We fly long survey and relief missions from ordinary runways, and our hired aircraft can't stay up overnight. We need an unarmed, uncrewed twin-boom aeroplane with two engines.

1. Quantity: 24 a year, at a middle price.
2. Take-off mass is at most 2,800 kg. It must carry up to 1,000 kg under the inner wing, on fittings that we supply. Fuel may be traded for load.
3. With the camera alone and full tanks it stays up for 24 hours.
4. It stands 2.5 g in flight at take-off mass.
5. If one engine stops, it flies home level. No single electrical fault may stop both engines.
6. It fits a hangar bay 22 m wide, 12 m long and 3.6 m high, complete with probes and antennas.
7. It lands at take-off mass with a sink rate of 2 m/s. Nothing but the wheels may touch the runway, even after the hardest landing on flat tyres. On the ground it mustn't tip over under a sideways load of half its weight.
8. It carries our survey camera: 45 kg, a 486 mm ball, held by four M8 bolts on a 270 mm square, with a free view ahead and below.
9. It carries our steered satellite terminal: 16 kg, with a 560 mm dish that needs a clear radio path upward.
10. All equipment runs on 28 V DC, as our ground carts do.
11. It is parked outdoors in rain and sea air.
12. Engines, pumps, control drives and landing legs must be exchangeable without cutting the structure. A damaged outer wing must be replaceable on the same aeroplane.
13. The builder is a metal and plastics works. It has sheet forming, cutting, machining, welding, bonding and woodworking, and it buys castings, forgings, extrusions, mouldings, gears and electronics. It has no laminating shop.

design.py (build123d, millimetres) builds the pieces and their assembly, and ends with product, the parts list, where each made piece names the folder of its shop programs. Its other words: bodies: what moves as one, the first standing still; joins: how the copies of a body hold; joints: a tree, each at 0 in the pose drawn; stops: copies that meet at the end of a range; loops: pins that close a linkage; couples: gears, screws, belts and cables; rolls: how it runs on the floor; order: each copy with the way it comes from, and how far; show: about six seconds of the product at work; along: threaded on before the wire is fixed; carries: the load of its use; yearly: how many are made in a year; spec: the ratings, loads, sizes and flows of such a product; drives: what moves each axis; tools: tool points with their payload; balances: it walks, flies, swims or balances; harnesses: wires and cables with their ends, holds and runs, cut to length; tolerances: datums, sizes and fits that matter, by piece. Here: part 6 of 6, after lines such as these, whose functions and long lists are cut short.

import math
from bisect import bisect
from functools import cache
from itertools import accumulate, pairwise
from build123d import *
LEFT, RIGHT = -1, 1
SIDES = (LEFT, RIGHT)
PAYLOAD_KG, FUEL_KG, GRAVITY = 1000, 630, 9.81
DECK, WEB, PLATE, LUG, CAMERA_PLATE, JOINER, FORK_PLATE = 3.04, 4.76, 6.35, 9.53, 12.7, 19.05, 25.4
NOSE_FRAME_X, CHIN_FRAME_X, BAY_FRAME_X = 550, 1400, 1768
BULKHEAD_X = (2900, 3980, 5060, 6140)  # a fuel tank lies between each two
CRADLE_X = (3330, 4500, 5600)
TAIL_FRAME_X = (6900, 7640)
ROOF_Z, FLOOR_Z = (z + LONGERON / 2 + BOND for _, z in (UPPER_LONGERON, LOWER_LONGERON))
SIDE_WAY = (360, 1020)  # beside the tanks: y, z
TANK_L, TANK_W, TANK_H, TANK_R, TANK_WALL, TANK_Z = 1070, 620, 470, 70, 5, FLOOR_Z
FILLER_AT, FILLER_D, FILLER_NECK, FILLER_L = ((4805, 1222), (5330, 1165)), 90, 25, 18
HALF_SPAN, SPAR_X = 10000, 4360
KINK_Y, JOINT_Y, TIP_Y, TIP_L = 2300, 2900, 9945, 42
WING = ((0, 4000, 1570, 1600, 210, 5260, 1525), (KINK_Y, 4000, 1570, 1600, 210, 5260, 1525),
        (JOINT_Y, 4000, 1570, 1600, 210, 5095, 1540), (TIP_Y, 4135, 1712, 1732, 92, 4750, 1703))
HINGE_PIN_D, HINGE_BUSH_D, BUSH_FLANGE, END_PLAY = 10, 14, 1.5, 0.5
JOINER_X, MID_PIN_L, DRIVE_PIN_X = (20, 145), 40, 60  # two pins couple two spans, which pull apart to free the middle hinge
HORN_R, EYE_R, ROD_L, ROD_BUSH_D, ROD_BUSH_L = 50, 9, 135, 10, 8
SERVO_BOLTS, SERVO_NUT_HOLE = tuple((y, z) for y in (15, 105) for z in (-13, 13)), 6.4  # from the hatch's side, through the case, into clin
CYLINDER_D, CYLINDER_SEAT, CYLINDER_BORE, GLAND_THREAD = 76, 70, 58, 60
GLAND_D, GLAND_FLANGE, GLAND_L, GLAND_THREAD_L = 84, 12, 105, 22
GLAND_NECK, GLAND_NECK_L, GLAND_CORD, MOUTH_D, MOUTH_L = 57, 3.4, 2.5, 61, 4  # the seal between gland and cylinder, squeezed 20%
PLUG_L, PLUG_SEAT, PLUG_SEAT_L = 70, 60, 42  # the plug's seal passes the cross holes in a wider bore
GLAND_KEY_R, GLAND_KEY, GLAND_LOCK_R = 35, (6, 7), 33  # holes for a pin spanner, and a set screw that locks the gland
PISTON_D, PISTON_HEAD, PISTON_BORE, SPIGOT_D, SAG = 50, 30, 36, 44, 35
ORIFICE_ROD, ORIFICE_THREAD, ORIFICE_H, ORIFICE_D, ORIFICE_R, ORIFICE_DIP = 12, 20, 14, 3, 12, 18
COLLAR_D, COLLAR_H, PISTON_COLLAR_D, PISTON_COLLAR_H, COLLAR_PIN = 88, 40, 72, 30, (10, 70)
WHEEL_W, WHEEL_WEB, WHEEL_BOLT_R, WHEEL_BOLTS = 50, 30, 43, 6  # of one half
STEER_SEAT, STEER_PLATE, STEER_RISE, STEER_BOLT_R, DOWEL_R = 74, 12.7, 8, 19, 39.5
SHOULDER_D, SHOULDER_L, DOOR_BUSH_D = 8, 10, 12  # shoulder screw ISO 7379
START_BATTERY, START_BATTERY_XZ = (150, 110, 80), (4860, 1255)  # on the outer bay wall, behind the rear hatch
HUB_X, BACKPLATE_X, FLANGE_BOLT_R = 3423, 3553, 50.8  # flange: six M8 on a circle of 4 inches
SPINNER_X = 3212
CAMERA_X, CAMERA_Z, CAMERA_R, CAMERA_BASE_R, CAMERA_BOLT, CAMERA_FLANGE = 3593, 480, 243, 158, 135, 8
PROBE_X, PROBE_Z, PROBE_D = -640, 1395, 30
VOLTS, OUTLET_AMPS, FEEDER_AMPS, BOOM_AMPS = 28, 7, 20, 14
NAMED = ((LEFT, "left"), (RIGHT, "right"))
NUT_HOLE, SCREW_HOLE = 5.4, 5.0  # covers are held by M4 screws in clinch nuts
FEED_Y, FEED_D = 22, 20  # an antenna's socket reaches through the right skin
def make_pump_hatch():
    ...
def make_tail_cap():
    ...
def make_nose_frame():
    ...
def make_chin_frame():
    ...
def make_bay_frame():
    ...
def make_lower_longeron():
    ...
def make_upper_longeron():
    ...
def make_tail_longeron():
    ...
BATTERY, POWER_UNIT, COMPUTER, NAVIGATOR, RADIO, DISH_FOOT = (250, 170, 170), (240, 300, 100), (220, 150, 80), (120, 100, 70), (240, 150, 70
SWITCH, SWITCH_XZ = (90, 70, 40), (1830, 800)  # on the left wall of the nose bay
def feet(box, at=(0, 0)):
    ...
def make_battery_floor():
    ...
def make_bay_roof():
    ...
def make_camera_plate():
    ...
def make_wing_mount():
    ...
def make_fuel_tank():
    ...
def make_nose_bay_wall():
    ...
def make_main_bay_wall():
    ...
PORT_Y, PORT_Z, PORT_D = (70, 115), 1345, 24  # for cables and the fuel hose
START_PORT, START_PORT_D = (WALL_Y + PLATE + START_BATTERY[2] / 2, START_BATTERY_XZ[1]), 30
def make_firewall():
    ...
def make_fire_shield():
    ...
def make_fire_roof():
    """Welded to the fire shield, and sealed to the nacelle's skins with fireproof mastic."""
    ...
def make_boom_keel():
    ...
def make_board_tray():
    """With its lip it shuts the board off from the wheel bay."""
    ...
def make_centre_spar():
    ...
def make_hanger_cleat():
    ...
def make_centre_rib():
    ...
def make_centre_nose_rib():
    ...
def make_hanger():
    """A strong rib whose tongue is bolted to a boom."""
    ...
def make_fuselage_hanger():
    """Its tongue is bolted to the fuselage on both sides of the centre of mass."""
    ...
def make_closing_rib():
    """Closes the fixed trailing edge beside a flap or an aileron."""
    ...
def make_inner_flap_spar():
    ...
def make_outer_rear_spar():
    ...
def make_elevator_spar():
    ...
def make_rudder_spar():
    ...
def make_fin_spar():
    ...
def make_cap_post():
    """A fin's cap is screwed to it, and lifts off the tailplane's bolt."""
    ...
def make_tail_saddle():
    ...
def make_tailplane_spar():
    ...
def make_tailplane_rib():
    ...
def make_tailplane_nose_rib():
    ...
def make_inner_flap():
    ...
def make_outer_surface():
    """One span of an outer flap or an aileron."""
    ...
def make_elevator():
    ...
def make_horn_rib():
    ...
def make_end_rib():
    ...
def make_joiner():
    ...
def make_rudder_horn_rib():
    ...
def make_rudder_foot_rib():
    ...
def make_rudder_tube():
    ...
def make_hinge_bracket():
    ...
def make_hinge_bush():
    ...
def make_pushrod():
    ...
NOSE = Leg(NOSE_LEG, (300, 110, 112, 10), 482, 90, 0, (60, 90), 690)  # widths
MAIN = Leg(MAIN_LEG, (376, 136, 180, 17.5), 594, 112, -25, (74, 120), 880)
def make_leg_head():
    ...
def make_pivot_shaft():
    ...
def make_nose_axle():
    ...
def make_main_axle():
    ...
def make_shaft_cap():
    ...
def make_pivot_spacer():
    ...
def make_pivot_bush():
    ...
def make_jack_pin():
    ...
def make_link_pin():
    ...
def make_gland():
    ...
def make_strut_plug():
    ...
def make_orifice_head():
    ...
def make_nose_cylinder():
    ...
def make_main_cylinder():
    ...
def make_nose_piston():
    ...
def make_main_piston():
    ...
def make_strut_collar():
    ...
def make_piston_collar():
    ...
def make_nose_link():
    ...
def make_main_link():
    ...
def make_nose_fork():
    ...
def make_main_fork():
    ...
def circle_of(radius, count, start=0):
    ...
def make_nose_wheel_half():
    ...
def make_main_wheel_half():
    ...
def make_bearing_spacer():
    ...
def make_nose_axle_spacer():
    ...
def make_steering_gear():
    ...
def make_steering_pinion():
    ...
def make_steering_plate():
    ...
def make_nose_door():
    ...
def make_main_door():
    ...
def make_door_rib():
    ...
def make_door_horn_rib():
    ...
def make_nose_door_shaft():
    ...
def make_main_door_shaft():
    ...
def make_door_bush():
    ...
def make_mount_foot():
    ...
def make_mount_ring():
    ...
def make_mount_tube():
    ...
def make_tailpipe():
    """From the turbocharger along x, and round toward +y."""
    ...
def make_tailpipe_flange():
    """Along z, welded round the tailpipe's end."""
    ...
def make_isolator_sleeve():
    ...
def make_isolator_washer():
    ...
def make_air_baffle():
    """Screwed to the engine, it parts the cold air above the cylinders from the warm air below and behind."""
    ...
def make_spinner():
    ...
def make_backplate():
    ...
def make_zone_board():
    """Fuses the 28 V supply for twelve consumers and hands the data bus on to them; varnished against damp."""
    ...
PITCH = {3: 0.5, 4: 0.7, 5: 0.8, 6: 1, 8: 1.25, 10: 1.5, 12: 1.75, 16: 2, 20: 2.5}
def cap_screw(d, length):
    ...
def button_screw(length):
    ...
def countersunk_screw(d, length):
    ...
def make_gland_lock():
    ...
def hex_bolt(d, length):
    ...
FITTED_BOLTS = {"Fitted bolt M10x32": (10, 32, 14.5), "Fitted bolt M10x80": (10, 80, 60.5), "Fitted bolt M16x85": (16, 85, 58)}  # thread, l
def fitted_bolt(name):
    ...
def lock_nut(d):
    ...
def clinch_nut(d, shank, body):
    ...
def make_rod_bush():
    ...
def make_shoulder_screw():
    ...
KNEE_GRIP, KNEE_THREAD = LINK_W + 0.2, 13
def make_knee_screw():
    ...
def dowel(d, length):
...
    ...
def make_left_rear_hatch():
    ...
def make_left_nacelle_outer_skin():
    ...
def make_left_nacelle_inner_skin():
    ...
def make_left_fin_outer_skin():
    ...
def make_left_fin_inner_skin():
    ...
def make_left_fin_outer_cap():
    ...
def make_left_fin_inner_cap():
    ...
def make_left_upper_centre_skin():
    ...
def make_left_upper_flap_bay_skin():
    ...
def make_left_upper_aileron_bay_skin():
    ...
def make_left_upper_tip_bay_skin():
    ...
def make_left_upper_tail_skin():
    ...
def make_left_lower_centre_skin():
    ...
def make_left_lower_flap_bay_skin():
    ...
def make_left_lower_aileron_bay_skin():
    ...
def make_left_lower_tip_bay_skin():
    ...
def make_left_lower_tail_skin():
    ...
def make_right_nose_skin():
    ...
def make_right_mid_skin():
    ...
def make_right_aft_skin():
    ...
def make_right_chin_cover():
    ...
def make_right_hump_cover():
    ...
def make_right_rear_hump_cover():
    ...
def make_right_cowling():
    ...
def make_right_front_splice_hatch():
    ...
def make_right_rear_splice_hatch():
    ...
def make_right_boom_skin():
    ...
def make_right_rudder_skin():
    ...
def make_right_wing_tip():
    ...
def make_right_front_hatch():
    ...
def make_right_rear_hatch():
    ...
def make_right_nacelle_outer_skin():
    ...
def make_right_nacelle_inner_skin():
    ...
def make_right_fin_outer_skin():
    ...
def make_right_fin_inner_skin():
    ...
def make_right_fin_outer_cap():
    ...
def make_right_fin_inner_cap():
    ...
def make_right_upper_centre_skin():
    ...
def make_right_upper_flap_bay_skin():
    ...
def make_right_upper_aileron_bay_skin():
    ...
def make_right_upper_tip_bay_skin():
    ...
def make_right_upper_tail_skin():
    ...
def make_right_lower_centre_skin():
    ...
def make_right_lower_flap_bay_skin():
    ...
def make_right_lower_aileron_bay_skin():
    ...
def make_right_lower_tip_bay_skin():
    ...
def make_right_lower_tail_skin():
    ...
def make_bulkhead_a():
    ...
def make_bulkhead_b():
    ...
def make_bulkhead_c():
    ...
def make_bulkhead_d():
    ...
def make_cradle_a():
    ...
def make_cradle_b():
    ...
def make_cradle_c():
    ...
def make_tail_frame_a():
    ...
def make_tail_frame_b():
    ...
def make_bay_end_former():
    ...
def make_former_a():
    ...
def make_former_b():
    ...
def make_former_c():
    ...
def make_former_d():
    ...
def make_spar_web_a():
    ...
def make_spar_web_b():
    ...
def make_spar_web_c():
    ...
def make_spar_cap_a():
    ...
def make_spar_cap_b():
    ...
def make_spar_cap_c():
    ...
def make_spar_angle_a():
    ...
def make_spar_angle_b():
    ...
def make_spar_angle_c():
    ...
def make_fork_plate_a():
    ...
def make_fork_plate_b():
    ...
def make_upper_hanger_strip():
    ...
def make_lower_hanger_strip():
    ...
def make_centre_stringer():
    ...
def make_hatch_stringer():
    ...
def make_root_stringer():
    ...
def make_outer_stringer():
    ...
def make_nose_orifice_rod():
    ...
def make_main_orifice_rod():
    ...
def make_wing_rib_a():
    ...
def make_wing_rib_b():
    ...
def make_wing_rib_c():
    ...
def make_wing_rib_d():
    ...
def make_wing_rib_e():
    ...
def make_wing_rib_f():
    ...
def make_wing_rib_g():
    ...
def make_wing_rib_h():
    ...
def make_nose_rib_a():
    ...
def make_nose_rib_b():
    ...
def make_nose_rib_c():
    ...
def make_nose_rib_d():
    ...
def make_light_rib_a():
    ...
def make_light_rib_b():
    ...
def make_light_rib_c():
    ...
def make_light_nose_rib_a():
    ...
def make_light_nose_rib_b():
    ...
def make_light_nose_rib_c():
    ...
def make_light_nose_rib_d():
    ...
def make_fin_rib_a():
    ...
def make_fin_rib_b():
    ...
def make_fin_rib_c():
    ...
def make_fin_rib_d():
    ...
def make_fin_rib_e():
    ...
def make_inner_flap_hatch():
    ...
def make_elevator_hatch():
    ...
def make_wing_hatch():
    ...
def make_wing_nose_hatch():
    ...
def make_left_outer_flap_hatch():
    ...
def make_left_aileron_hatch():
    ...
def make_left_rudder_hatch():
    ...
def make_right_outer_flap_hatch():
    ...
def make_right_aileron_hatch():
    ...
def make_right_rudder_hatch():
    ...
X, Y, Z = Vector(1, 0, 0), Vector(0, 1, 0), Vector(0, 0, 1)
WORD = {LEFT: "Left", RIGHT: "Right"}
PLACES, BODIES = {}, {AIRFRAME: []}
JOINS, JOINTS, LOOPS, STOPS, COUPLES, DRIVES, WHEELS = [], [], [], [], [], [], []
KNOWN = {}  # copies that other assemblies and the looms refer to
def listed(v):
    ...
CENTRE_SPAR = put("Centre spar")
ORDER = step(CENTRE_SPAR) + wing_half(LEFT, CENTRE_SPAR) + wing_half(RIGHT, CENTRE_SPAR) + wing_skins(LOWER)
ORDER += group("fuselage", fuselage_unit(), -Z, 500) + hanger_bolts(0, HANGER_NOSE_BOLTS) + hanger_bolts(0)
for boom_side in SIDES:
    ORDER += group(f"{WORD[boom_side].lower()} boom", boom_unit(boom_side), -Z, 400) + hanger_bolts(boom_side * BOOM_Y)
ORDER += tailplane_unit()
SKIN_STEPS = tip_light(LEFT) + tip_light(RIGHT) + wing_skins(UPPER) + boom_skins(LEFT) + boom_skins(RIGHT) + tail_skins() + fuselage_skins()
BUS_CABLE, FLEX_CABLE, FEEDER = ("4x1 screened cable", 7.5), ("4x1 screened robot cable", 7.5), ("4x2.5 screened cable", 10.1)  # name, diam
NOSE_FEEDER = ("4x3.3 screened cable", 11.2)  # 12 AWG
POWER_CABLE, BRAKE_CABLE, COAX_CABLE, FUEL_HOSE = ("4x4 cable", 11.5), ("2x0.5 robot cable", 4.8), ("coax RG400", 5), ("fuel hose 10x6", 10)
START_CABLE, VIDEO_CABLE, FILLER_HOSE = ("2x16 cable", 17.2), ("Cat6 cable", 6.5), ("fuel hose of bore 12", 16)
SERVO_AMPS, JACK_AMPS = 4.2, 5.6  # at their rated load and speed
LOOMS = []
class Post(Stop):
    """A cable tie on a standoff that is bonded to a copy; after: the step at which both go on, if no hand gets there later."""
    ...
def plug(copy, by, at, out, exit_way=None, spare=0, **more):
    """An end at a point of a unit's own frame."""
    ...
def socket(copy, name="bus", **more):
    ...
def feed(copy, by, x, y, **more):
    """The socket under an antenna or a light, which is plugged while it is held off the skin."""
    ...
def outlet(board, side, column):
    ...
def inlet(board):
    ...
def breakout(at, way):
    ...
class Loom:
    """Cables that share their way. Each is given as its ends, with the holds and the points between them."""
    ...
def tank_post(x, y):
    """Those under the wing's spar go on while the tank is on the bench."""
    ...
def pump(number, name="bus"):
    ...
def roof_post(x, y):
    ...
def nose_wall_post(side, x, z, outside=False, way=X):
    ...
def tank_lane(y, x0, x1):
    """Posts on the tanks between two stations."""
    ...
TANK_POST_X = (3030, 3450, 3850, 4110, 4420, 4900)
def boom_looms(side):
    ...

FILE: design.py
def nose_looms():
    board, standby, unit_ = KNOWN["nose board"], KNOWN["standby board"], "Power unit-1"
    on_bench = "Probe-1"  # the fuselage is wired before it meets the wing
    single = lambda name, amps, *way, kind=BUS_CABLE: Loom(name, on_bench).cable(kind, amps, *way)
    for k, side in enumerate(SIDES):
        single(f"{WORD[side]} battery cable", 28, socket(f"Battery-{k + 1}", "out"), (830, side * 95, 1185), (915, side * 95, 1220), (1015, side * 95, 1160), socket(unit_, ("battery", side)), kind=POWER_CABLE)
    single("Left radio cable", 3.2, outlet(board, LEFT, 0), (2330, -52, 1320), (2255, -145, 1410), (2180, -240, 1385), socket("Radio-1"))
    single("Left computer cable", 0.9, outlet(board, LEFT, 5), (2490, -52, 1330), (2585, -148, 1430), (2675, -240, 1400), socket("Flight computer-1"))
    single("Right radio cable", 3.2, outlet(standby, RIGHT, 0), (2645, 40, 1330), (2520, 95, 1425), (2300, 205, 1435), (2185, 255, 1390), socket("Radio-2"))
    single("Right computer cable", 0.9, outlet(standby, RIGHT, 1), (2692, 45, 1340), (2696, 140, 1432), (2700, 240, 1405), socket("Flight computer-2"))
    single("Probe cable", 3, socket(unit_, "probe"), (1010, 0, 1200), (860, 0, 1360), socket("Probe-1"))
    switch = Loom("Master switch loom", on_bench)
    shared = [breakout((1230, 0, 1075), Vector(0.94, -0.11, 0.32).normalized()), (CHIN_FRAME_X, -45, 1070), Post("Bay roof-1", (1600, -110, ROOF_Z), -Z, X, "Bay roof-1")]
    for side in SIDES:
        switch.cable(BUS_CABLE, 0.5, socket(unit_, ("switch", side)), *shared, (BAY_FRAME_X, side * 12 - 100, 1050), socket("Master switch-1", side))
    single("Dish cable", 8, socket(unit_, ("nose", LEFT)), (1250, -60, 1160), roof_post(1440, -100), (1560, -45, 1235), socket("Satellite dish-1"), kind=FEEDER)
    single("Nose feeder", FEEDER_AMPS, socket(unit_, ("nose", RIGHT)), (1250, 62, 1160), roof_post(1440, 105), roof_post(1720, 125), roof_post(2000, 115), (2150, 85, 1260), (2250, 30, 1310), inlet(board), kind=NOSE_FEEDER)
    single("Standby feeder", FEEDER_AMPS, socket(unit_, "standby"), (1165, -85, 1150), (1280, -135, 1205), roof_post(1440, -150), roof_post(1720, -135), roof_post(2000, -135), roof_post(2260, -172),
           roof_post(2475, -175), (2570, -140, 1250), (2632, -50, 1318), inlet(standby), kind=NOSE_FEEDER)
    single("Navigator cable", 0.4, outlet(board, LEFT, 1), (2340, -28, 1360), (2230, -15, 1440), (2125, -3, 1385), socket("Navigation unit-1"))
    single("Transponder cable", 0, socket("Radio-2", "front"), roof_post(1800, 250), (1640, 235, 1200), (1560, 205, 1120), Post("Chin frame-1", (CHIN_FRAME_X + PLATE / 2, 175, 930), X, Z, "Chin frame-1"), (1490, 70, 810),
           feed("Whip antenna-1", COAX, 0, -FEED_Y), kind=COAX_CABLE)

    # Nose bay
    down = lambda side, x: [(x, side * 78, 1262), (x, side * 125, 1180)]
    single("Steering cable", 2.5, outlet(board, LEFT, 2), *down(LEFT, 2390), (2370, -138, 1080), nose_wall_post(LEFT, 2260, 1040), (2065, -125, 1000), (1985, -90, 860), (1900, -68, 765), socket(KNOWN["steering motor"], exit_way=Z, after=KNOWN["steering motor"]), kind=FLEX_CABLE)
    single("Nose jack cable", JACK_AMPS, outlet(board, RIGHT, 3), (2417, 82, 1262), (2420, 135, 1180), (2450, 135, 1110), socket(KNOWN["nose jack"], "side"), kind=FLEX_CABLE)
    single("Nose door cable", SERVO_AMPS, outlet(board, RIGHT, 1), *down(RIGHT, 2385), nose_wall_post(RIGHT, 2410, 1040, way=Z), (2400, 135, 900), socket(KNOWN["nose door servo"]))

    def to_camera(side):
        way = lambda x: (x, side * SIDE_WAY[0], SIDE_WAY[1])
        return [(2545, side * 262, 1180), (2600, side * 250, 1075), nose_wall_post(side, 2720, 1050, True), way(BULKHEAD_X[0]),
                Post("Fuel tank-1", (3120, side * TANK_W / 2, SIDE_WAY[1]), Y * side, X, KNOWN["pump", 1]), way(CRADLE_X[0]), (3500, side * 345, 930), (3585, side * 285, 795)]

    single("Camera cable", 5, outlet(standby, LEFT, 1), (2685, -60, 1278), (2625, -150, 1295), (2552, -238, 1255), *to_camera(LEFT), socket("Camera base-1", spare=30))
    single("Video cable", 0, socket("Radio-2", "video"), (2400, 322, 1235), (2500, 295, 1235), *to_camera(RIGHT), socket("Camera base-1", "video", spare=30), kind=VIDEO_CABLE)
    single("Link cable", 0, socket("Radio-2", "link"), (1815, 190, 1255), socket("Satellite dish-1", "video"), kind=VIDEO_CABLE)

    # Tanks: the front and the rear one pump into the middle one, whose twin pump feeds both engines. They are filled at 45 l/min through the
    # rear one, until a float shuts each, and breathe through one line to the mast under the tail; a relief valve in each opens at 20 mbar
    pumps, fan = Loom("Pump loom", on_bench), breakout((2885, 62, 1372), X)
    lane = [fan, *(tank_post(x, 75) for x in TANK_POST_X if x != TANK_POST_X[3])]
    pumps.cable(BUS_CABLE, 2.2, outlet(board, RIGHT, 4), (2475, 50, 1280), (2620, 95, 1310), (2790, 90, 1355), fan, pump(1))
    pumps.cable(BUS_CABLE, 2.2, outlet(board, RIGHT, 5), (2505, 55, 1270), (2625, 85, 1292), (2790, 80, 1340), *lane[:4], pump(2))
    pumps.cable(BUS_CABLE, 2.2, outlet(standby, RIGHT, 2), (2745, 35, 1345), *lane[:4], pump(2, "standby"))
    pumps.cable(BUS_CABLE, 2.2, outlet(standby, RIGHT, 3), (2768, 40, 1330), *lane, pump(3))
    pumps.cable(BUS_CABLE, 0.7, outlet(standby, RIGHT, 4), (2790, 45, 1320), *lane, (5300, 85, 1352), *(tank_post(x, 75) for x in (5700, 6020)), (6450, 50, 1400), feed("Beacon-1", BUS, 0, FEED_Y, exit_way=-X))
    single("Front transfer hose", 0, pump(1, LEFT), *tank_lane(-18, 3300, 4000), pump(2, "front"), kind=FILLER_HOSE)
    single("Rear transfer hose", 0, pump(3, "front"), tank_post(4900, -80), tank_post(4420, -80), pump(2, "rear"), kind=FILLER_HOSE)
    single("Front vent hose", 0, pump(1, "vent out"), *tank_lane(28, 3300, 4000), pump(2, "vent in"), kind=FILLER_HOSE)
    single("Middle vent hose", 0, pump(2, "vent out"), tank_post(4580, 0), tank_post(4900, 0), pump(3, "vent in"), kind=FILLER_HOSE)
    single("Filler hose", 0, pump(3, RIGHT), (5460, 35, 1385), (5510, 115, 1455), plug(KNOWN["filler"], HOSE, Z * -FILLER_L, DOWN, spare=45), kind=FILLER_HOSE)
    single("Vent hose", 0, pump(3, "vent out"), tank_post(5700, -18), tank_post(6020, -18), (6500, -20, 1420), (6730, -12, 1462), (6828, -3, 1445), Post("Tail frame A-1", (TAIL_FRAME_X[0] - PLATE / 2, 0, 1372), -X, Z, "Tail frame B-1"),
           (6900, 0, 1260), (7250, 10, 1120), (7490, 20, 980), feed("Drain mast-1", HOSE, 0, -FEED_Y), kind=FILLER_HOSE)


DIHEDRAL = math.degrees(math.atan((WING[3][3] - WING[2][3]) / (TIP_Y - JOINT_Y)))
nose_looms()
boom_looms(LEFT)
boom_looms(RIGHT)
LAST_BEFORE_SKINS = ORDER[-1]["put"][0]
ORDER += SKIN_STEPS


# ---------------------------------------------------------------- the product

GREY, WHITE, BLACK = "#b4b9c1 paint", "white paint", "black paint"
SKIN_ALLOY, PLATE_ALLOY, EXTRUSION_ALLOY, STRONG_ALLOY = "aluminium 5052-H32", "aluminium 6061-T6", "aluminium 6063-T6", "aluminium 7075-T6"
STEEL, TUBE_STEEL, BRONZE = "alloy steel 42CrMo4", "structural steel S355", "phosphor bronze"
MAKES = (  # by the end of a piece's name: material and finish
    (("hump cover",), "ASA", GREY),
    (("centre skin", "bay skin"), PLATE_ALLOY, GREY),
    (("skin", "hatch", "cover", "outer cap", "inner cap", "cowling", "Tail cap", "door"), SKIN_ALLOY, GREY),
    (("Air baffle", "Board tray"), SKIN_ALLOY, "aluminium"),
    (("wing tip",), "spruce", GREY),
    (("Inner flap", "Outer surface", "Elevator"), EXTRUSION_ALLOY, GREY),
    (("Horn rib", "End rib", "Joiner", "horn rib", "Door rib", "foot rib", "Closing rib", "Pushrod", "Hinge bracket", "door shaft"), PLATE_ALLOY, GREY),
    (("Spinner",), SKIN_ALLOY, BLACK),
    (("Leg head", "collar", "link", "fork", "wheel half", "Steering plate"), STRONG_ALLOY, WHITE),
    (("Strut plug", "Fork plate A", "Fork plate B", "Centre spar", "Spar cap A", "Spar cap B", "Spar cap C"), STRONG_ALLOY, "aluminium"),
    (("cylinder",), STEEL, WHITE),
    (("piston",), STEEL, "chrome"),
    (("axle", "Pivot shaft", "Link pin", "Jack pin", "Steering gear", "Steering pinion"), STEEL, "zinc steel"),
    (("orifice rod", "Bearing spacer"), STEEL, "steel"),
    (("Mount foot", "Mount ring", "Mount tube"), TUBE_STEEL, BLACK),
    (("bush", "Gland", "Orifice head"), BRONZE, "bronze"),
    (("Fire shield", "Fire roof", "Shaft cap", "Tailpipe", "Tailpipe flange", "Isolator sleeve", "Isolator washer"), "stainless steel 304", "stainless steel"),
    (("Fuel tank",), "PA6", "#d8d4c4 plastic"),
    (("Zone board",), "FR4", "green plastic"),
    (("",), PLATE_ALLOY, "aluminium"))


def thread(d, start, end, male=False, pitch=None):
    return {"male": male, "d": d, "pitch": pitch or PITCH[d], "from": listed(start), "to": listed(end)}


def unit(name, grams, finish, material="aluminium", threads=(), **more):
    return {"bought": name, "grams": grams, "finish": finish, "material": material, **({"threads": list(threads)} if threads else {}), **more}


def foot_threads(box):
    return [thread(5, (*p, 0), (*p, 11)) for p in feet(box)]


SERVO = "brushless rotary servo 28 V 45 N m with brake, encoder and CAN bus"
JACK = "electric ball-screw gear actuator 28 V 5 kN (8 kN peak), stroke 175, with brake, limit switches and end locks for 100 kN"
STEERING = "planetary gear motor 28 V 20 N m with encoder"
ENGINE = "turbocharged flat-four aero engine, petrol motor of 100 kW with reducer, cooler, starter and 28 V generator"
PROPELLER = "three-blade constant-speed propeller 1780 with electric pitch motor and gearbox"
CAMERA = "two-axis stabilised survey camera 28 V with gimbal motors and slip ring"
WHEEL_BEARING, DISC_BRAKE = "tapered roller bearing 32008, sealed", "electric disc brake 205 mm 28 V 900 N m"
PUMP_FITTINGS = "with collector pot, level probe, filter, float shut-off and relief valve"
DARK = "dark grey paint"
STANDARD = {"Screw": "ISO4762", "Bolt": "ISO4017", "Nut": "ISO7040"}
BOUGHT = {
    **{name: {"bought": f"{STANDARD[name.split()[0]]} {name.split()[1]}"} for name in PLACES if name.split()[0] in STANDARD},
    **{name: unit(f"fitted bolt DIN 609 M{d} x {length}, grade 10.9", round(0.0066 * d * d * (length + 2 * d)), "zinc steel", "steel", [thread(d, (0, 0, -shank), (0, 0, -length), True)])
       for name, (d, length, shank) in FITTED_BOLTS.items()},
    "Panel screw": {"bought": "ISO7380 M4x10"}, "Hatch screw": {"bought": "ISO7380 M4x8"}, "Clinch nut M4": {"bought": "CLINCH M4"}, "Clinch nut M5": {"bought": "CLINCH M5"},

    "Cap screw": {"bought": "ISO10642 M10x45"}, "Fin cap screw": {"bought": "ISO10642 M6x20"}, "Gland lock": {"bought": "ISO4026 M4x10"}, "Standoff": {"bought": "STANDOFF M3x10"},
    "Rod bush": unit("wrapped bush ISO 3547 8 x 10 x 8, lined with PTFE", 2, "bronze", "bronze"),
    "Hinge pin": {"bought": "ISO2338 10x30"}, "Middle pin": {"bought": "ISO2338 10x40"}, "Collar pin": {"bought": "ISO2338 10x70"}, "Dowel": {"bought": "ISO2338 4x24"},
    "Link clip": {"bought": "DIN6799 8"}, "Jack clip": {"bought": "DIN6799 12"},
    "Plug seal": {"bought": "ORING 52x3"}, "Rod seal": {"bought": "ORING 50x3"}, "Gland seal": {"bought": "ORING 57x2.5"},  # all NBR
    "Knee screw": unit("shoulder screw ISO 7379 10 x 40, M8", 38, "blackened steel", "steel", [thread(8, (0, 0, -KNEE_GRIP), (0, 0, -KNEE_GRIP - KNEE_THREAD), True)]),
    "Tyre valve": unit("angled tube valve with rubber sleeve", 12, "black rubber", "rubber"), "Blanking plug": unit("blind grommet for a 50 hole", 10, "#b4b9c1 rubber", "rubber"),
    "Shaft plug": unit("blind grommet for a 66 hole, groove 2.2", 20, "#b4b9c1 rubber", "rubber"), "Deep shaft plug": unit("blind grommet for a 66 hole, groove 3.6", 20, "#b4b9c1 rubber", "rubber"),
    "Master switch": unit("latching master and stop switch 28 V with two separate circuits in a sealed box", 260, "red paint", threads=foot_threads(SWITCH)),
    "Shoulder screw": unit("shoulder screw ISO 7379 8 x 10, M6", 11, "blackened steel", "steel", [thread(6, (0, 0, -SHOULDER_L), (0, 0, -SHOULDER_L - 11), True)]),
    "Bearing cone": unit(WHEEL_BEARING, 170, "steel", "steel"), "Bearing cup": unit(WHEEL_BEARING, 110, "steel", "steel"),
    "Nose tyre": unit("aircraft tyre 300 x 110 with inner tube", 2000, "black rubber", "rubber"), "Main tyre": unit("aircraft tyre 376 x 136, 14 kN, with inner tube", 3800, "black rubber", "rubber"),
    "Brake": unit(DISC_BRAKE, 2400, WHITE),
    "Brake disc": unit(DISC_BRAKE, 3600, "steel", "steel", [thread(6, (*p, 0), (*p, 16)) for p in circle_of(WHEEL_BOLT_R, WHEEL_BOLTS)]),
    "Gas valve": unit("strut charging valve M10 x 1, self-sealing taper thread", 30, "steel", "steel", [thread(10, (0, 0, 0), (0, 0, -8), True, 1)]),
    "Leg box": unit("weight-on-wheels sensor and brake driver 28 V on a band clamp", 280, WHITE),
    "Jack": unit(JACK, 4300, DARK), "Jack rod": unit(JACK, 1300, "chrome", "steel"),
    "Servo": unit(SERVO, 1400, BLACK),
    "Servo arm": unit(SERVO, 60, GREY, threads=[thread(6, (0, 0, HORN_R), (0, LUG, HORN_R))]),
    "Steering motor": unit(STEERING, 1200, WHITE, threads=[thread(4, (*p, 0), (*p, 12)) for p in circle_of(STEER_BOLT_R, 4, 45)]),
    "Steering shaft": unit(STEERING, 50, "steel", "steel", [thread(5, (0, 0, SHAFT_SHORT), (0, 0, SHAFT_SHORT + SHAFT_THREAD))]),
    "Pinion washer": unit("washer ISO 7093 M5", 1.5, "zinc steel", "steel"),
    "Engine": unit(ENGINE, 86000, "aluminium", threads=[thread(d, mouth, Vector(mouth) + Vector(way) * depth) for d, mouth, way, depth in ENGINE_THREADS]),
    "Engine flange": unit(ENGINE, 2500, "steel", "steel", [thread(8, (*p, LUG_Z), (*p, FLANGE_X - SPINNER_X + 14)) for p in circle_of(FLANGE_BOLT_R, 6, 30)]),
    "Start battery": unit("lithium iron phosphate start battery 26 V 8 Ah, 250 A, with protection, fuse and thermistor", 2200, BLACK, threads=foot_threads(START_BATTERY)),
    "Isolator": unit("half of an engine isolator 50 x 33, spigot 26, bore 16", 60, "black rubber", "rubber"),
    "Propeller hub": unit(PROPELLER, 6500, "aluminium"), "Blade": unit(PROPELLER, 1700, BLACK, "carbon laminate"),
    "Camera base": unit(CAMERA, 9000, GREY),
    "Camera yoke": unit(CAMERA, 12000, GREY), "Camera ball": unit(CAMERA, 24000, GREY),
    "Probe": unit("heated air-data boom 28 V with vanes", 1100, WHITE, threads=[thread(20, (0, 0, PROBE_SEAT - PROBE_X), (0, 0, PROBE_SEAT - PROBE_X + 36), True)]),
    "Back antenna": unit("L-band blade antenna", 220, WHITE, "glass laminate"), "Fin antenna": unit("VHF blade antenna", 900, GREY, "glass laminate"),
    "Whip antenna": unit("transponder stub antenna", 70, DARK, "glass laminate"), "GNSS antenna": unit("GNSS antenna with receiver 28 V", 230, WHITE, "glass laminate"),
    "Drain mast": unit("fuel vent and drain mast", 80, GREY), "Tip light": unit("LED navigation and strobe light 28 V 20 W", 90, "clear", "PC"),
    "Service cap": unit("flush service cap 90 with self-sealing coupling", 90, GREY), "Service door": unit("flush service door 96 x 82 with push latch", 70, GREY),
    "Fuel pump": unit(f"fuel pump 28 V 60 W {PUMP_FITTINGS}", 1300, DARK), "Feed pump": unit(f"twin fuel pump, each half 28 V 60 W, cross-fed, {PUMP_FITTINGS}", 2100, DARK),
    "Drain valve": unit("push-to-drain fuel sump valve with stem", 45, "aluminium"), "Belly drain": unit("bilge drain stub", 6, GREY),
    "Beacon": unit("LED anti-collision light 28 V 20 W", 80, "clear", "PC"), "Diverter button": unit("lightning diverter button", 10, GREY),
    "Coax adapter": unit("SMA bulkhead adapter", 5, "gold", "brass", [thread(ADAPTER_D, (0, 0, 0), (0, 0, -ADAPTER_L), True, 0.7)]),
    "Adapter nut": unit("SMA bulkhead nut", 0.4, "gold", "brass", [thread(ADAPTER_D, (0, 0, 0), (0, 0, 2), pitch=0.7)]),
    "Loom post": unit("bonded standoff 30 for a cable tie", 5, "#c8a45a plastic", "PEI"), "Grommet": unit("fireproof grommet for a 24 hole", 4, "#a8402e rubber", "silicone rubber"),
    "Large grommet": unit("fireproof grommet for a 30 hole", 6, "#a8402e rubber", "silicone rubber"),
    "Battery": unit("lithium iron phosphate battery 26 V 40 Ah with protection and thermistor", 10500, BLACK, threads=foot_threads(BATTERY)),
    "Power unit": unit("28 V twin bus unit with two separate sets of master contactors, generator regulators and fuses", 4800, DARK, threads=foot_threads(POWER_UNIT)),
    "Flight computer": unit("flight computer 28 V 25 W with standby inertial sensors", 2200, DARK, threads=foot_threads(COMPUTER)),
    "Navigation unit": unit("inertial navigation unit 28 V 12 W", 1100, DARK, threads=foot_threads(NAVIGATOR)),
    "Radio": unit("radio and transponder 28 V 90 W with Ethernet switch", 2600, DARK, threads=foot_threads(RADIO)),
    "Satellite dish": unit("steered satellite terminal 560 mm 28 V 200 W", 16000, WHITE, threads=foot_threads(DISH_FOOT)),
}
CUT_THREADS = {
    "Gland": [thread(GLAND_THREAD, (0, 0, GLAND_NECK_L), (0, 0, GLAND_THREAD_L - 4), True, 1.5), thread(4, (-GLAND_LOCK_R, 0, -GLAND_FLANGE), (-GLAND_LOCK_R, 0, 0))],
    "Strut plug": [thread(ORIFICE_ROD, (0, 0, -PLUG_L), (0, 0, ORIFICE_THREAD + 3 - PLUG_L))], "Orifice head": [thread(ORIFICE_ROD, (0, 0, 0), (0, 0, ORIFICE_H))],
    **{f"{kind} orifice rod": [thread(ORIFICE_ROD, (0, 0, z), (0, 0, z + ORIFICE_THREAD), True) for z in (0, leg.rod_l - ORIFICE_THREAD)] for kind, leg in (("Nose", NOSE), ("Main", MAIN))},
    **{f"{kind} cylinder": [thread(GLAND_THREAD, (0, 0, leg.end + MOUTH_L), (0, 0, leg.end + GLAND_THREAD_L), pitch=1.5)] for kind, leg in (("Nose", NOSE), ("Main", MAIN))},
}


def made(name):
    material, finish = next(rest for ends, *rest in MAKES if name.endswith(ends))
    return {"folder": name.lower().replace(" ", "_"), "material": material, "finish": finish, **({"threads": CUT_THREADS[name]} if name in CUT_THREADS else {})}


def copies(name, piece):
    return [place * piece for place in PLACES[name]]


def both(**moves):
    return {f"{word} {joint.replace('_', ' ')}": value for joint, value in moves.items() for _, word in NAMED}


GEARS = ("nose", "left", "right")
SHOW = [
    {"move": {**both(propeller=720, inner_flap=25, outer_flap=25, rudder=20, elevator=12), "left aileron": 18, "right aileron": -18, "nose steering": 25}, "seconds": 1.2},
    {"move": {**both(propeller=1800, elevator=-22, rudder=0, aileron=0), "nose steering": 0, "roll": 600}, "seconds": 1.2},
    {"move": {**both(propeller=3240, elevator=0, pitch=12), **{f"{name} gear": 90 for name in GEARS}}, "seconds": 1.6},
    {"move": {**both(propeller=3960, inner_flap=0, outer_flap=0), **{f"{name} door": 90 for name in GEARS}}, "seconds": 0.8},
    {"move": {**both(propeller=5040, rudder=-15), "left aileron": -15, "right aileron": 15, "camera pan": 70, "camera tilt": 50}, "seconds": 1.2},
]

product = {
    "name": "Twin-boom long-endurance UAV",
    "yearly": 24,
    "pieces": {name: BOUGHT.get(name) or made(name) for name in PLACES},
    "bodies": BODIES,
    "joins": JOINS,
    "joints": JOINTS,
    "loops": LOOPS,
    "couples": COUPLES,
    "stops": STOPS,
    "drives": DRIVES,
    "harnesses": [loom.harness() for loom in LOOMS],
    "rolls": {"along": [-1, 0, 0], "wheels": WHEELS},
    "tools": [{"on": "Camera ball-1", "at": [CAMERA_X - CAMERA_R, 0, CAMERA_Z], "payload_kg": 0}, {"on": CENTRE_SPAR, "at": [SPAR_X, 0, WING[0][3]], "payload_kg": PAYLOAD_KG}],
    "carries": [{"on": [CENTRE_SPAR], "newtons": round(PAYLOAD_KG * GRAVITY)}, {"on": [f"Fuel tank-{k}" for k in (1, 2, 3)], "newtons": round(FUEL_KG * GRAVITY)}],
    # The dowel holes are reamed through both, those of collar and gear on one mandrel, those of an orifice rod once its thread is tight; they stay a pair
    "tolerances": {"together": [["Strut collar", "Steering gear"], *([piece, f"{kind} orifice rod"] for kind in ("Nose", "Main") for piece in ("Strut plug", "Orifice head"))]},
    "balances": True,  # it flies
    "order": ORDER,
    "show": SHOW,
    "spec": {"size": [10640, 2 * HALF_SPAN, 3260], "grams": 1300000, "volts": 28},
}

if __name__ == "__main__":
    assembly = Compound(children=[
        *copies("Centre spar", make_centre_spar()),  # Centre spar
        *copies("Spar web A", make_spar_web_a()),  # Spar web A
        *copies("Spar web B", make_spar_web_b()),  # Spar web B
        *copies("Spar web C", make_spar_web_c()),  # Spar web C
        *copies("Fork plate A", make_fork_plate_a()),  # Fork plate A
        *copies("Fork plate B", make_fork_plate_b()),  # Fork plate B
        *copies("Fitted bolt M16x85", fitted_bolt("Fitted bolt M16x85")),  # Fitted bolt M16x85
        *copies("Nut M16", lock_nut(16)),  # Nut M16
        *copies("Spar cap A", make_spar_cap_a()),  # Spar cap A
        *copies("Spar cap B", make_spar_cap_b()),  # Spar cap B
        *copies("Spar cap C", make_spar_cap_c()),  # Spar cap C
        *copies("Cap screw", countersunk_screw(10, 45)),  # Cap screw
        *copies("Spar angle A", make_spar_angle_a()),  # Spar angle A
        *copies("Spar angle B", make_spar_angle_b()),  # Spar angle B
        *copies("Spar angle C", make_spar_angle_c()),  # Spar angle C
        *copies("Fuselage hanger", make_fuselage_hanger()),  # Fuselage hanger
        *copies("Lower hanger strip", make_lower_hanger_strip()),  # Lower hanger strip
        *copies("Upper hanger strip", make_upper_hanger_strip()),  # Upper hanger strip
        *copies("Hanger cleat", make_hanger_cleat()),  # Hanger cleat
        *copies("Fitted bolt M10x32", fitted_bolt("Fitted bolt M10x32")),  # Fitted bolt M10x32
        *copies("Nut M10", lock_nut(10)),  # Nut M10
        *copies("Hanger", make_hanger()),  # Hanger
        *copies("Centre rib", make_centre_rib()),  # Centre rib
        *copies("Centre nose rib", make_centre_nose_rib()),  # Centre nose rib
        *copies("Wing rib A", make_wing_rib_a()),  # Wing rib A
        *copies("Wing rib B", make_wing_rib_b()),  # Wing rib B
        *copies("Wing rib C", make_wing_rib_c()),  # Wing rib C
        *copies("Wing rib D", make_wing_rib_d()),  # Wing rib D
        *copies("Wing rib E", make_wing_rib_e()),  # Wing rib E
        *copies("Wing rib F", make_wing_rib_f()),  # Wing rib F
        *copies("Wing rib G", make_wing_rib_g()),  # Wing rib G
        *copies("Wing rib H", make_wing_rib_h()),  # Wing rib H
        *copies("Light rib A", make_light_rib_a()),  # Light rib A
        *copies("Light rib B", make_light_rib_b()),  # Light rib B
        *copies("Light rib C", make_light_rib_c()),  # Light rib C
        *copies("Nose rib A", make_nose_rib_a()),  # Nose rib A
        *copies("Nose rib B", make_nose_rib_b()),  # Nose rib B
        *copies("Nose rib C", make_nose_rib_c()),  # Nose rib C
        *copies("Nose rib D", make_nose_rib_d()),  # Nose rib D
        *copies("Light nose rib A", make_light_nose_rib_a()),  # Light nose rib A
        *copies("Light nose rib B", make_light_nose_rib_b()),  # Light nose rib B
        *copies("Light nose rib C", make_light_nose_rib_c()),  # Light nose rib C
        *copies("Light nose rib D", make_light_nose_rib_d()),  # Light nose rib D
        *copies("Inner flap spar", make_inner_flap_spar()),  # Inner flap spar
        *copies("Inner flap", make_inner_flap()),  # Inner flap
        *copies("Horn rib", make_horn_rib()),  # Horn rib
        *copies("End rib", make_end_rib()),  # End rib
        *copies("Joiner", make_joiner()),  # Joiner
        *copies("Middle pin", dowel(HINGE_PIN_D, MID_PIN_L)),  # Middle pin
        *copies("Hinge bracket", make_hinge_bracket()),  # Hinge bracket
        *copies("Hinge bush", make_hinge_bush()),  # Hinge bush
        *copies("Hinge pin", dowel(HINGE_PIN_D, 30)),  # Hinge pin
        *copies("Servo", make_servo()),  # Servo
        *copies("Servo arm", make_servo_arm()),  # Servo arm
        *copies("Clinch nut M5", clinch_nut(5, SERVO_NUT_HOLE, 8.7)),  # Clinch nut M5
        *copies("Pushrod", make_pushrod()),  # Pushrod
        *copies("Rod bush", make_rod_bush()),  # Rod bush
        *copies("Shoulder screw", make_shoulder_screw()),  # Shoulder screw
        *copies("Screw M5x110", cap_screw(5, 110)),  # Screw M5x110
        *copies("Screw M6x20", cap_screw(6, 20)),  # Screw M6x20
        *copies("Closing rib", make_closing_rib()),  # Closing rib
        *copies("Outer rear spar", make_outer_rear_spar()),  # Outer rear spar
        *copies("Outer surface", make_outer_surface()),  # Outer surface
        *copies("Left wing tip", make_left_wing_tip()),  # Left wing tip
        *copies("Right wing tip", make_right_wing_tip()),  # Right wing tip
        *copies("Left lower centre skin", make_left_lower_centre_skin()),  # Left lower centre skin
        *copies("Centre stringer", make_centre_stringer()),  # Centre stringer
        *copies("Left lower flap bay skin", make_left_lower_flap_bay_skin()),  # Left lower flap bay skin
        *copies("Left lower aileron bay skin", make_left_lower_aileron_bay_skin()),  # Left lower aileron bay skin
        *copies("Left lower tip bay skin", make_left_lower_tip_bay_skin()),  # Left lower tip bay skin
        *copies("Right lower centre skin", make_right_lower_centre_skin()),  # Right lower centre skin
        *copies("Right lower flap bay skin", make_right_lower_flap_bay_skin()),  # Right lower flap bay skin
        *copies("Right lower aileron bay skin", make_right_lower_aileron_bay_skin()),  # Right lower aileron bay skin
        *copies("Right lower tip bay skin", make_right_lower_tip_bay_skin()),  # Right lower tip bay skin
        *copies("Bulkhead A", make_bulkhead_a()),  # Bulkhead A
        *copies("Bulkhead B", make_bulkhead_b()),  # Bulkhead B
        *copies("Bulkhead C", make_bulkhead_c()),  # Bulkhead C
        *copies("Bulkhead D", make_bulkhead_d()),  # Bulkhead D
        *copies("Cradle A", make_cradle_a()),  # Cradle A
        *copies("Cradle B", make_cradle_b()),  # Cradle B
        *copies("Cradle C", make_cradle_c()),  # Cradle C
        *copies("Tail frame A", make_tail_frame_a()),  # Tail frame A
        *copies("Tail frame B", make_tail_frame_b()),  # Tail frame B
        *copies("Bay frame", make_bay_frame()),  # Bay frame
        *copies("Chin frame", make_chin_frame()),  # Chin frame
        *copies("Nose frame", make_nose_frame()),  # Nose frame
        *copies("Lower longeron", make_lower_longeron()),  # Lower longeron
        *copies("Upper longeron", make_upper_longeron()),  # Upper longeron
        *copies("Nose bay wall", make_nose_bay_wall()),  # Nose bay wall
        *copies("Wing mount", make_wing_mount()),  # Wing mount
        *copies("Camera plate", make_camera_plate()),  # Camera plate
        *copies("Battery floor", make_battery_floor()),  # Battery floor
        *copies("Bay roof", make_bay_roof()),  # Bay roof
        *copies("Nose door shaft", make_nose_door_shaft()),  # Nose door shaft
        *copies("Door horn rib", make_door_horn_rib()),  # Door horn rib
        *copies("Door rib", make_door_rib()),  # Door rib
        *copies("Nose door", make_nose_door()),  # Nose door
        *copies("Door bush", make_door_bush()),  # Door bush
        *copies("Master switch", make_master_switch()),  # Master switch
        *copies("Screw M5x16", cap_screw(5, 16)),  # Screw M5x16
        *copies("Fuel tank", make_fuel_tank()),  # Fuel tank
        *copies("Fuel pump", make_fuel_pump()),  # Fuel pump
        *copies("Drain valve", make_drain_valve()),  # Drain valve
        *copies("Feed pump", make_feed_pump()),  # Feed pump
        *copies("Tail longeron", make_tail_longeron()),  # Tail longeron
        *copies("Camera base", make_camera_base()),  # Camera base
        *copies("Camera yoke", make_camera_yoke()),  # Camera yoke
        *copies("Camera ball", make_camera_ball()),  # Camera ball
        *copies("Screw M8x20", cap_screw(8, 20)),  # Screw M8x20
        *copies("Leg head", make_leg_head()),  # Leg head
        *copies("Nose cylinder", make_nose_cylinder()),  # Nose cylinder
        *copies("Strut plug", make_strut_plug()),  # Strut plug
        *copies("Strut collar", make_strut_collar()),  # Strut collar
        *copies("Plug seal", o_ring(52, 3)),  # Plug seal
        *copies("Nose orifice rod", make_nose_orifice_rod()),  # Nose orifice rod
        *copies("Orifice head", make_orifice_head()),  # Orifice head
        *copies("Steering plate", make_steering_plate()),  # Steering plate
        *copies("Steering motor", make_steering_motor()),  # Steering motor
        *copies("Steering shaft", make_steering_shaft()),  # Steering shaft
        *copies("Steering pinion", make_steering_pinion()),  # Steering pinion
        *copies("Steering gear", make_steering_gear()),  # Steering gear
        *copies("Dowel", dowel(4, 24)),  # Dowel
        *copies("Pinion washer", make_pinion_washer()),  # Pinion washer
        *copies("Screw M5x12", cap_screw(5, 12)),  # Screw M5x12
        *copies("Screw M4x20", cap_screw(4, 20)),  # Screw M4x20
        *copies("Gas valve", make_gas_valve()),  # Gas valve
        *copies("Pivot bush", make_pivot_bush()),  # Pivot bush
        *copies("Bolt M10x100", hex_bolt(10, 100)),  # Bolt M10x100
        *copies("Nose piston", make_nose_piston()),  # Nose piston
        *copies("Gland", make_gland()),  # Gland
        *copies("Piston collar", make_piston_collar()),  # Piston collar
        *copies("Nose fork", make_nose_fork()),  # Nose fork
        *copies("Rod seal", o_ring(PISTON_D, 3)),  # Rod seal
        *copies("Gland seal", o_ring(GLAND_NECK, GLAND_CORD)),  # Gland seal
        *copies("Collar pin", dowel(*COLLAR_PIN)),  # Collar pin
        *copies("Gland lock", make_gland_lock()),  # Gland lock
        *copies("Bolt M8x80", hex_bolt(8, 80)),  # Bolt M8x80
        *copies("Nut M8", lock_nut(8)),  # Nut M8
        *copies("Nose link", make_nose_link()),  # Nose link
        *copies("Link pin", make_link_pin()),  # Link pin
        *copies("Link clip", e_clip(8, 16, 1)),  # Link clip
        *copies("Knee screw", make_knee_screw()),  # Knee screw
        *copies("Nose tyre", tyre(NOSE)),  # Nose tyre
        *copies("Nose wheel half", make_nose_wheel_half()),  # Nose wheel half
        *copies("Bearing cup", make_bearing_cup()),  # Bearing cup
        *copies("Bearing cone", make_bearing_cone()),  # Bearing cone
        *copies("Tyre valve", make_tyre_valve()),  # Tyre valve
        *copies("Bearing spacer", make_bearing_spacer()),  # Bearing spacer
        *copies("Screw M6x70", cap_screw(6, 70)),  # Screw M6x70
        *copies("Nut M6", lock_nut(6)),  # Nut M6
        *copies("Nose axle spacer", make_nose_axle_spacer()),  # Nose axle spacer
        *copies("Nose axle", make_nose_axle()),  # Nose axle
        *copies("Shaft cap", make_shaft_cap()),  # Shaft cap
        *copies("Screw M12x30", cap_screw(12, 30)),  # Screw M12x30
        *copies("Pivot spacer", make_pivot_spacer()),  # Pivot spacer
        *copies("Pivot shaft", make_pivot_shaft()),  # Pivot shaft
        *copies("Jack", make_jack()),  # Jack
        *copies("Jack rod", make_jack_rod()),  # Jack rod
        *copies("Jack pin", make_jack_pin()),  # Jack pin
        *copies("Jack clip", e_clip(12, 23, 1.3)),  # Jack clip
        *copies("Battery", equipment(BATTERY, "Battery")),  # Battery
        *copies("Power unit", equipment(POWER_UNIT, "Power unit")),  # Power unit
        *copies("Standoff", make_standoff()),  # Standoff
        *copies("Zone board", make_zone_board()),  # Zone board
        *copies("Screw M3x6", cap_screw(3, 6)),  # Screw M3x6
        *copies("Flight computer", equipment(COMPUTER, "Flight computer")),  # Flight computer
        *copies("Radio", equipment(RADIO, "Radio")),  # Radio
        *copies("Navigation unit", equipment(NAVIGATOR, "Navigation unit")),  # Navigation unit
        *copies("Satellite dish", make_satellite_dish()),  # Satellite dish
        *copies("Probe", make_probe()),  # Probe
        *copies("Nut M20", lock_nut(20)),  # Nut M20
        *copies("Firewall", make_firewall()),  # Firewall
        *copies("Fire shield", make_fire_shield()),  # Fire shield
        *copies("Bay end former", make_bay_end_former()),  # Bay end former
        *copies("Fire roof", make_fire_roof()),  # Fire roof
        *copies("Board tray", make_board_tray()),  # Board tray
        *copies("Tail saddle", make_tail_saddle()),  # Tail saddle
        *copies("Main bay wall", make_main_bay_wall()),  # Main bay wall
        *copies("Boom keel", make_boom_keel()),  # Boom keel
        *copies("Fin spar", make_fin_spar()),  # Fin spar
        *copies("Former A", make_former_a()),  # Former A
        *copies("Former B", make_former_b()),  # Former B
        *copies("Former C", make_former_c()),  # Former C
        *copies("Former D", make_former_d()),  # Former D
        *copies("Fin rib A", make_fin_rib_a()),  # Fin rib A
        *copies("Fin rib B", make_fin_rib_b()),  # Fin rib B
        *copies("Fin rib C", make_fin_rib_c()),  # Fin rib C
        *copies("Fin rib D", make_fin_rib_d()),  # Fin rib D
        *copies("Rudder spar", make_rudder_spar()),  # Rudder spar
        *copies("Rudder tube", make_rudder_tube()),  # Rudder tube
        *copies("Rudder horn rib", make_rudder_horn_rib()),  # Rudder horn rib
        *copies("Rudder foot rib", make_rudder_foot_rib()),  # Rudder foot rib
        *copies("Left rudder skin", make_left_rudder_skin()),  # Left rudder skin
        *copies("Right rudder skin", make_right_rudder_skin()),  # Right rudder skin
        *copies("Main door shaft", make_main_door_shaft()),  # Main door shaft
        *copies("Main door", make_main_door()),  # Main door
        *copies("Main cylinder", make_main_cylinder()),  # Main cylinder
        *copies("Main orifice rod", make_main_orifice_rod()),  # Main orifice rod
        *copies("Leg box", make_leg_box()),  # Leg box
        *copies("Main piston", make_main_piston()),  # Main piston
        *copies("Main fork", make_main_fork()),  # Main fork
        *copies("Main link", make_main_link()),  # Main link
        *copies("Main tyre", tyre(MAIN)),  # Main tyre
        *copies("Main wheel half", make_main_wheel_half()),  # Main wheel half
        *copies("Brake disc", make_brake_disc()),  # Brake disc
        *copies("Brake", make_brake()),  # Brake
        *copies("Main axle", make_main_axle()),  # Main axle
        *copies("Grommet", grommet(PORT_D)),  # Grommet
        *copies("Large grommet", grommet(START_PORT_D)),  # Large grommet
        *copies("Start battery", equipment(START_BATTERY, "Start battery")),  # Start battery
        *copies("Mount foot", make_mount_foot()),  # Mount foot
        *copies("Mount ring", make_mount_ring()),  # Mount ring
        *copies("Mount tube", make_mount_tube()),  # Mount tube
        *copies("Isolator", make_isolator()),  # Isolator
        *copies("Isolator sleeve", make_isolator_sleeve()),  # Isolator sleeve
        *copies("Engine", make_engine()),  # Engine
        *copies("Engine flange", make_engine_flange()),  # Engine flange
        *copies("Tailpipe", make_tailpipe()),  # Tailpipe
        *copies("Tailpipe flange", make_tailpipe_flange()),  # Tailpipe flange
        *copies("Isolator washer", make_isolator_washer()),  # Isolator washer
        *copies("Bolt M10x90", hex_bolt(10, 90)),  # Bolt M10x90
        *copies("Air baffle", make_air_baffle()),  # Air baffle
        *copies("Screw M6x12", cap_screw(6, 12)),  # Screw M6x12
        *copies("Bolt M10x30", hex_bolt(10, 30)),  # Bolt M10x30
        *copies("Coax adapter", make_coax_adapter()),  # Coax adapter
        *copies("Adapter nut", make_adapter_nut()),  # Adapter nut
        *copies("Right boom skin", make_right_boom_skin()),  # Right boom skin
        *copies("Left fin inner skin", make_left_fin_inner_skin()),  # Left fin inner skin
        *copies("Left boom skin", make_left_boom_skin()),  # Left boom skin
        *copies("Right fin inner skin", make_right_fin_inner_skin()),  # Right fin inner skin
        *copies("Tailplane spar", make_tailplane_spar()),  # Tailplane spar
        *copies("Tailplane rib", make_tailplane_rib()),  # Tailplane rib
        *copies("Tailplane nose rib", make_tailplane_nose_rib()),  # Tailplane nose rib
        *copies("Cap post", make_cap_post()),  # Cap post
        *copies("Elevator spar", make_elevator_spar()),  # Elevator spar
        *copies("Elevator", make_elevator()),  # Elevator
        *copies("Fitted bolt M10x80", fitted_bolt("Fitted bolt M10x80")),  # Fitted bolt M10x80
        *copies("Tip light", make_tip_light()),  # Tip light
        *copies("Left upper centre skin", make_left_upper_centre_skin()),  # Left upper centre skin
        *copies("Root stringer", make_root_stringer()),  # Root stringer
        *copies("Hatch stringer", make_hatch_stringer()),  # Hatch stringer
        *copies("Left upper flap bay skin", make_left_upper_flap_bay_skin()),  # Left upper flap bay skin
        *copies("Outer stringer", make_outer_stringer()),  # Outer stringer
        *copies("Left upper aileron bay skin", make_left_upper_aileron_bay_skin()),  # Left upper aileron bay skin
        *copies("Left upper tip bay skin", make_left_upper_tip_bay_skin()),  # Left upper tip bay skin
        *copies("Right upper centre skin", make_right_upper_centre_skin()),  # Right upper centre skin
        *copies("Right upper flap bay skin", make_right_upper_flap_bay_skin()),  # Right upper flap bay skin
        *copies("Right upper aileron bay skin", make_right_upper_aileron_bay_skin()),  # Right upper aileron bay skin
        *copies("Right upper tip bay skin", make_right_upper_tip_bay_skin()),  # Right upper tip bay skin
        *copies("Left fin outer skin", make_left_fin_outer_skin()),  # Left fin outer skin
        *copies("Left nacelle outer skin", make_left_nacelle_outer_skin()),  # Left nacelle outer skin
        *copies("Left fin outer cap", make_left_fin_outer_cap()),  # Left fin outer cap
        *copies("Left nacelle inner skin", make_left_nacelle_inner_skin()),  # Left nacelle inner skin
        *copies("Left fin inner cap", make_left_fin_inner_cap()),  # Left fin inner cap
        *copies("Fin rib E", make_fin_rib_e()),  # Fin rib E
        *copies("Fin cap screw", countersunk_screw(6, 20)),  # Fin cap screw
        *copies("Fin antenna", make_fin_antenna()),  # Fin antenna
        *copies("Diverter button", make_diverter_button()),  # Diverter button
        *copies("GNSS antenna", make_gnss_antenna()),  # GNSS antenna
        *copies("Left front hatch", make_left_front_hatch()),  # Left front hatch
        *copies("Clinch nut M4", clinch_nut(4, NUT_HOLE, 7.9)),  # Clinch nut M4
        *copies("Hatch screw", button_screw(8)),  # Hatch screw
        *copies("Left rear hatch", make_left_rear_hatch()),  # Left rear hatch
        *copies("Service door", make_service_door()),  # Service door
        *copies("Left cowling", make_left_cowling()),  # Left cowling
        *copies("Propeller hub", make_propeller_hub()),  # Propeller hub
        *copies("Blade", make_blade()),  # Blade
        *copies("Backplate", make_backplate()),  # Backplate
        *copies("Screw M8x150", cap_screw(8, 150)),  # Screw M8x150
        *copies("Spinner", make_spinner()),  # Spinner
        *copies("Panel screw", button_screw(10)),  # Panel screw
        *copies("Right fin outer skin", make_right_fin_outer_skin()),  # Right fin outer skin
        *copies("Right nacelle outer skin", make_right_nacelle_outer_skin()),  # Right nacelle outer skin
        *copies("Right fin outer cap", make_right_fin_outer_cap()),  # Right fin outer cap
        *copies("Right nacelle inner skin", make_right_nacelle_inner_skin()),  # Right nacelle inner skin
        *copies("Right fin inner cap", make_right_fin_inner_cap()),  # Right fin inner cap
        *copies("Right front hatch", make_right_front_hatch()),  # Right front hatch
        *copies("Right rear hatch", make_right_rear_hatch()),  # Right rear hatch
        *copies("Right cowling", make_right_cowling()),  # Right cowling
        *copies("Left lower tail skin", make_left_lower_tail_skin()),  # Left lower tail skin
        *copies("Left upper tail skin", make_left_upper_tail_skin()),  # Left upper tail skin
        *copies("Right lower tail skin", make_right_lower_tail_skin()),  # Right lower tail skin
        *copies("Right upper tail skin", make_right_upper_tail_skin()),  # Right upper tail skin
        *copies("Left aft skin", make_left_aft_skin()),  # Left aft skin
        *copies("Right aft skin", make_right_aft_skin()),  # Right aft skin
        *copies("Left mid skin", make_left_mid_skin()),  # Left mid skin
        *copies("Right mid skin", make_right_mid_skin()),  # Right mid skin
        *copies("Left nose skin", make_left_nose_skin()),  # Left nose skin
        *copies("Right nose skin", make_right_nose_skin()),  # Right nose skin
        *copies("Back antenna", make_back_antenna()),  # Back antenna
        *copies("Whip antenna", make_whip_antenna()),  # Whip antenna
        *copies("Beacon", make_beacon()),  # Beacon
        *copies("Drain mast", make_drain_mast()),  # Drain mast
        *copies("Service cap", make_service_cap()),  # Service cap
        *copies("Tail cap", make_tail_cap()),  # Tail cap
        *copies("Belly drain", make_belly_drain()),  # Belly drain
        *copies("Left chin cover", make_left_chin_cover()),  # Left chin cover
        *copies("Right chin cover", make_right_chin_cover()),  # Right chin cover
        *copies("Left hump cover", make_left_hump_cover()),  # Left hump cover
        *copies("Right hump cover", make_right_hump_cover()),  # Right hump cover

        *copies("Left rear hump cover", make_left_rear_hump_cover()),  # Left rear hump cover
        *copies("Right rear hump cover", make_right_rear_hump_cover()),  # Right rear hump cover
        *copies("Pump hatch", make_pump_hatch()),  # Pump hatch
        *copies("Wing nose hatch", make_wing_nose_hatch()),  # Wing nose hatch
        *copies("Wing hatch", make_wing_hatch()),  # Wing hatch
        *copies("Left front splice hatch", make_left_front_splice_hatch()),  # Left front splice hatch
        *copies("Left rear splice hatch", make_left_rear_splice_hatch()),  # Left rear splice hatch
        *copies("Right front splice hatch", make_right_front_splice_hatch()),  # Right front splice hatch
        *copies("Right rear splice hatch", make_right_rear_splice_hatch()),  # Right rear splice hatch
        *copies("Inner flap hatch", make_inner_flap_hatch()),  # Inner flap hatch
        *copies("Blanking plug", make_blanking_plug()),  # Blanking plug
        *copies("Left outer flap hatch", make_left_outer_flap_hatch()),  # Left outer flap hatch
        *copies("Right outer flap hatch", make_right_outer_flap_hatch()),  # Right outer flap hatch
        *copies("Left aileron hatch", make_left_aileron_hatch()),  # Left aileron hatch
        *copies("Right aileron hatch", make_right_aileron_hatch()),  # Right aileron hatch
        *copies("Elevator hatch", make_elevator_hatch()),  # Elevator hatch
        *copies("Left rudder hatch", make_left_rudder_hatch()),  # Left rudder hatch
        *copies("Right rudder hatch", make_right_rudder_hatch()),  # Right rudder hatch
        *copies("Deep shaft plug", make_deep_shaft_plug()),  # Deep shaft plug
        *copies("Shaft plug", make_shaft_plug()),  # Shaft plug
        *copies("Loom post", make_loom_post()),  # Loom post
    ])
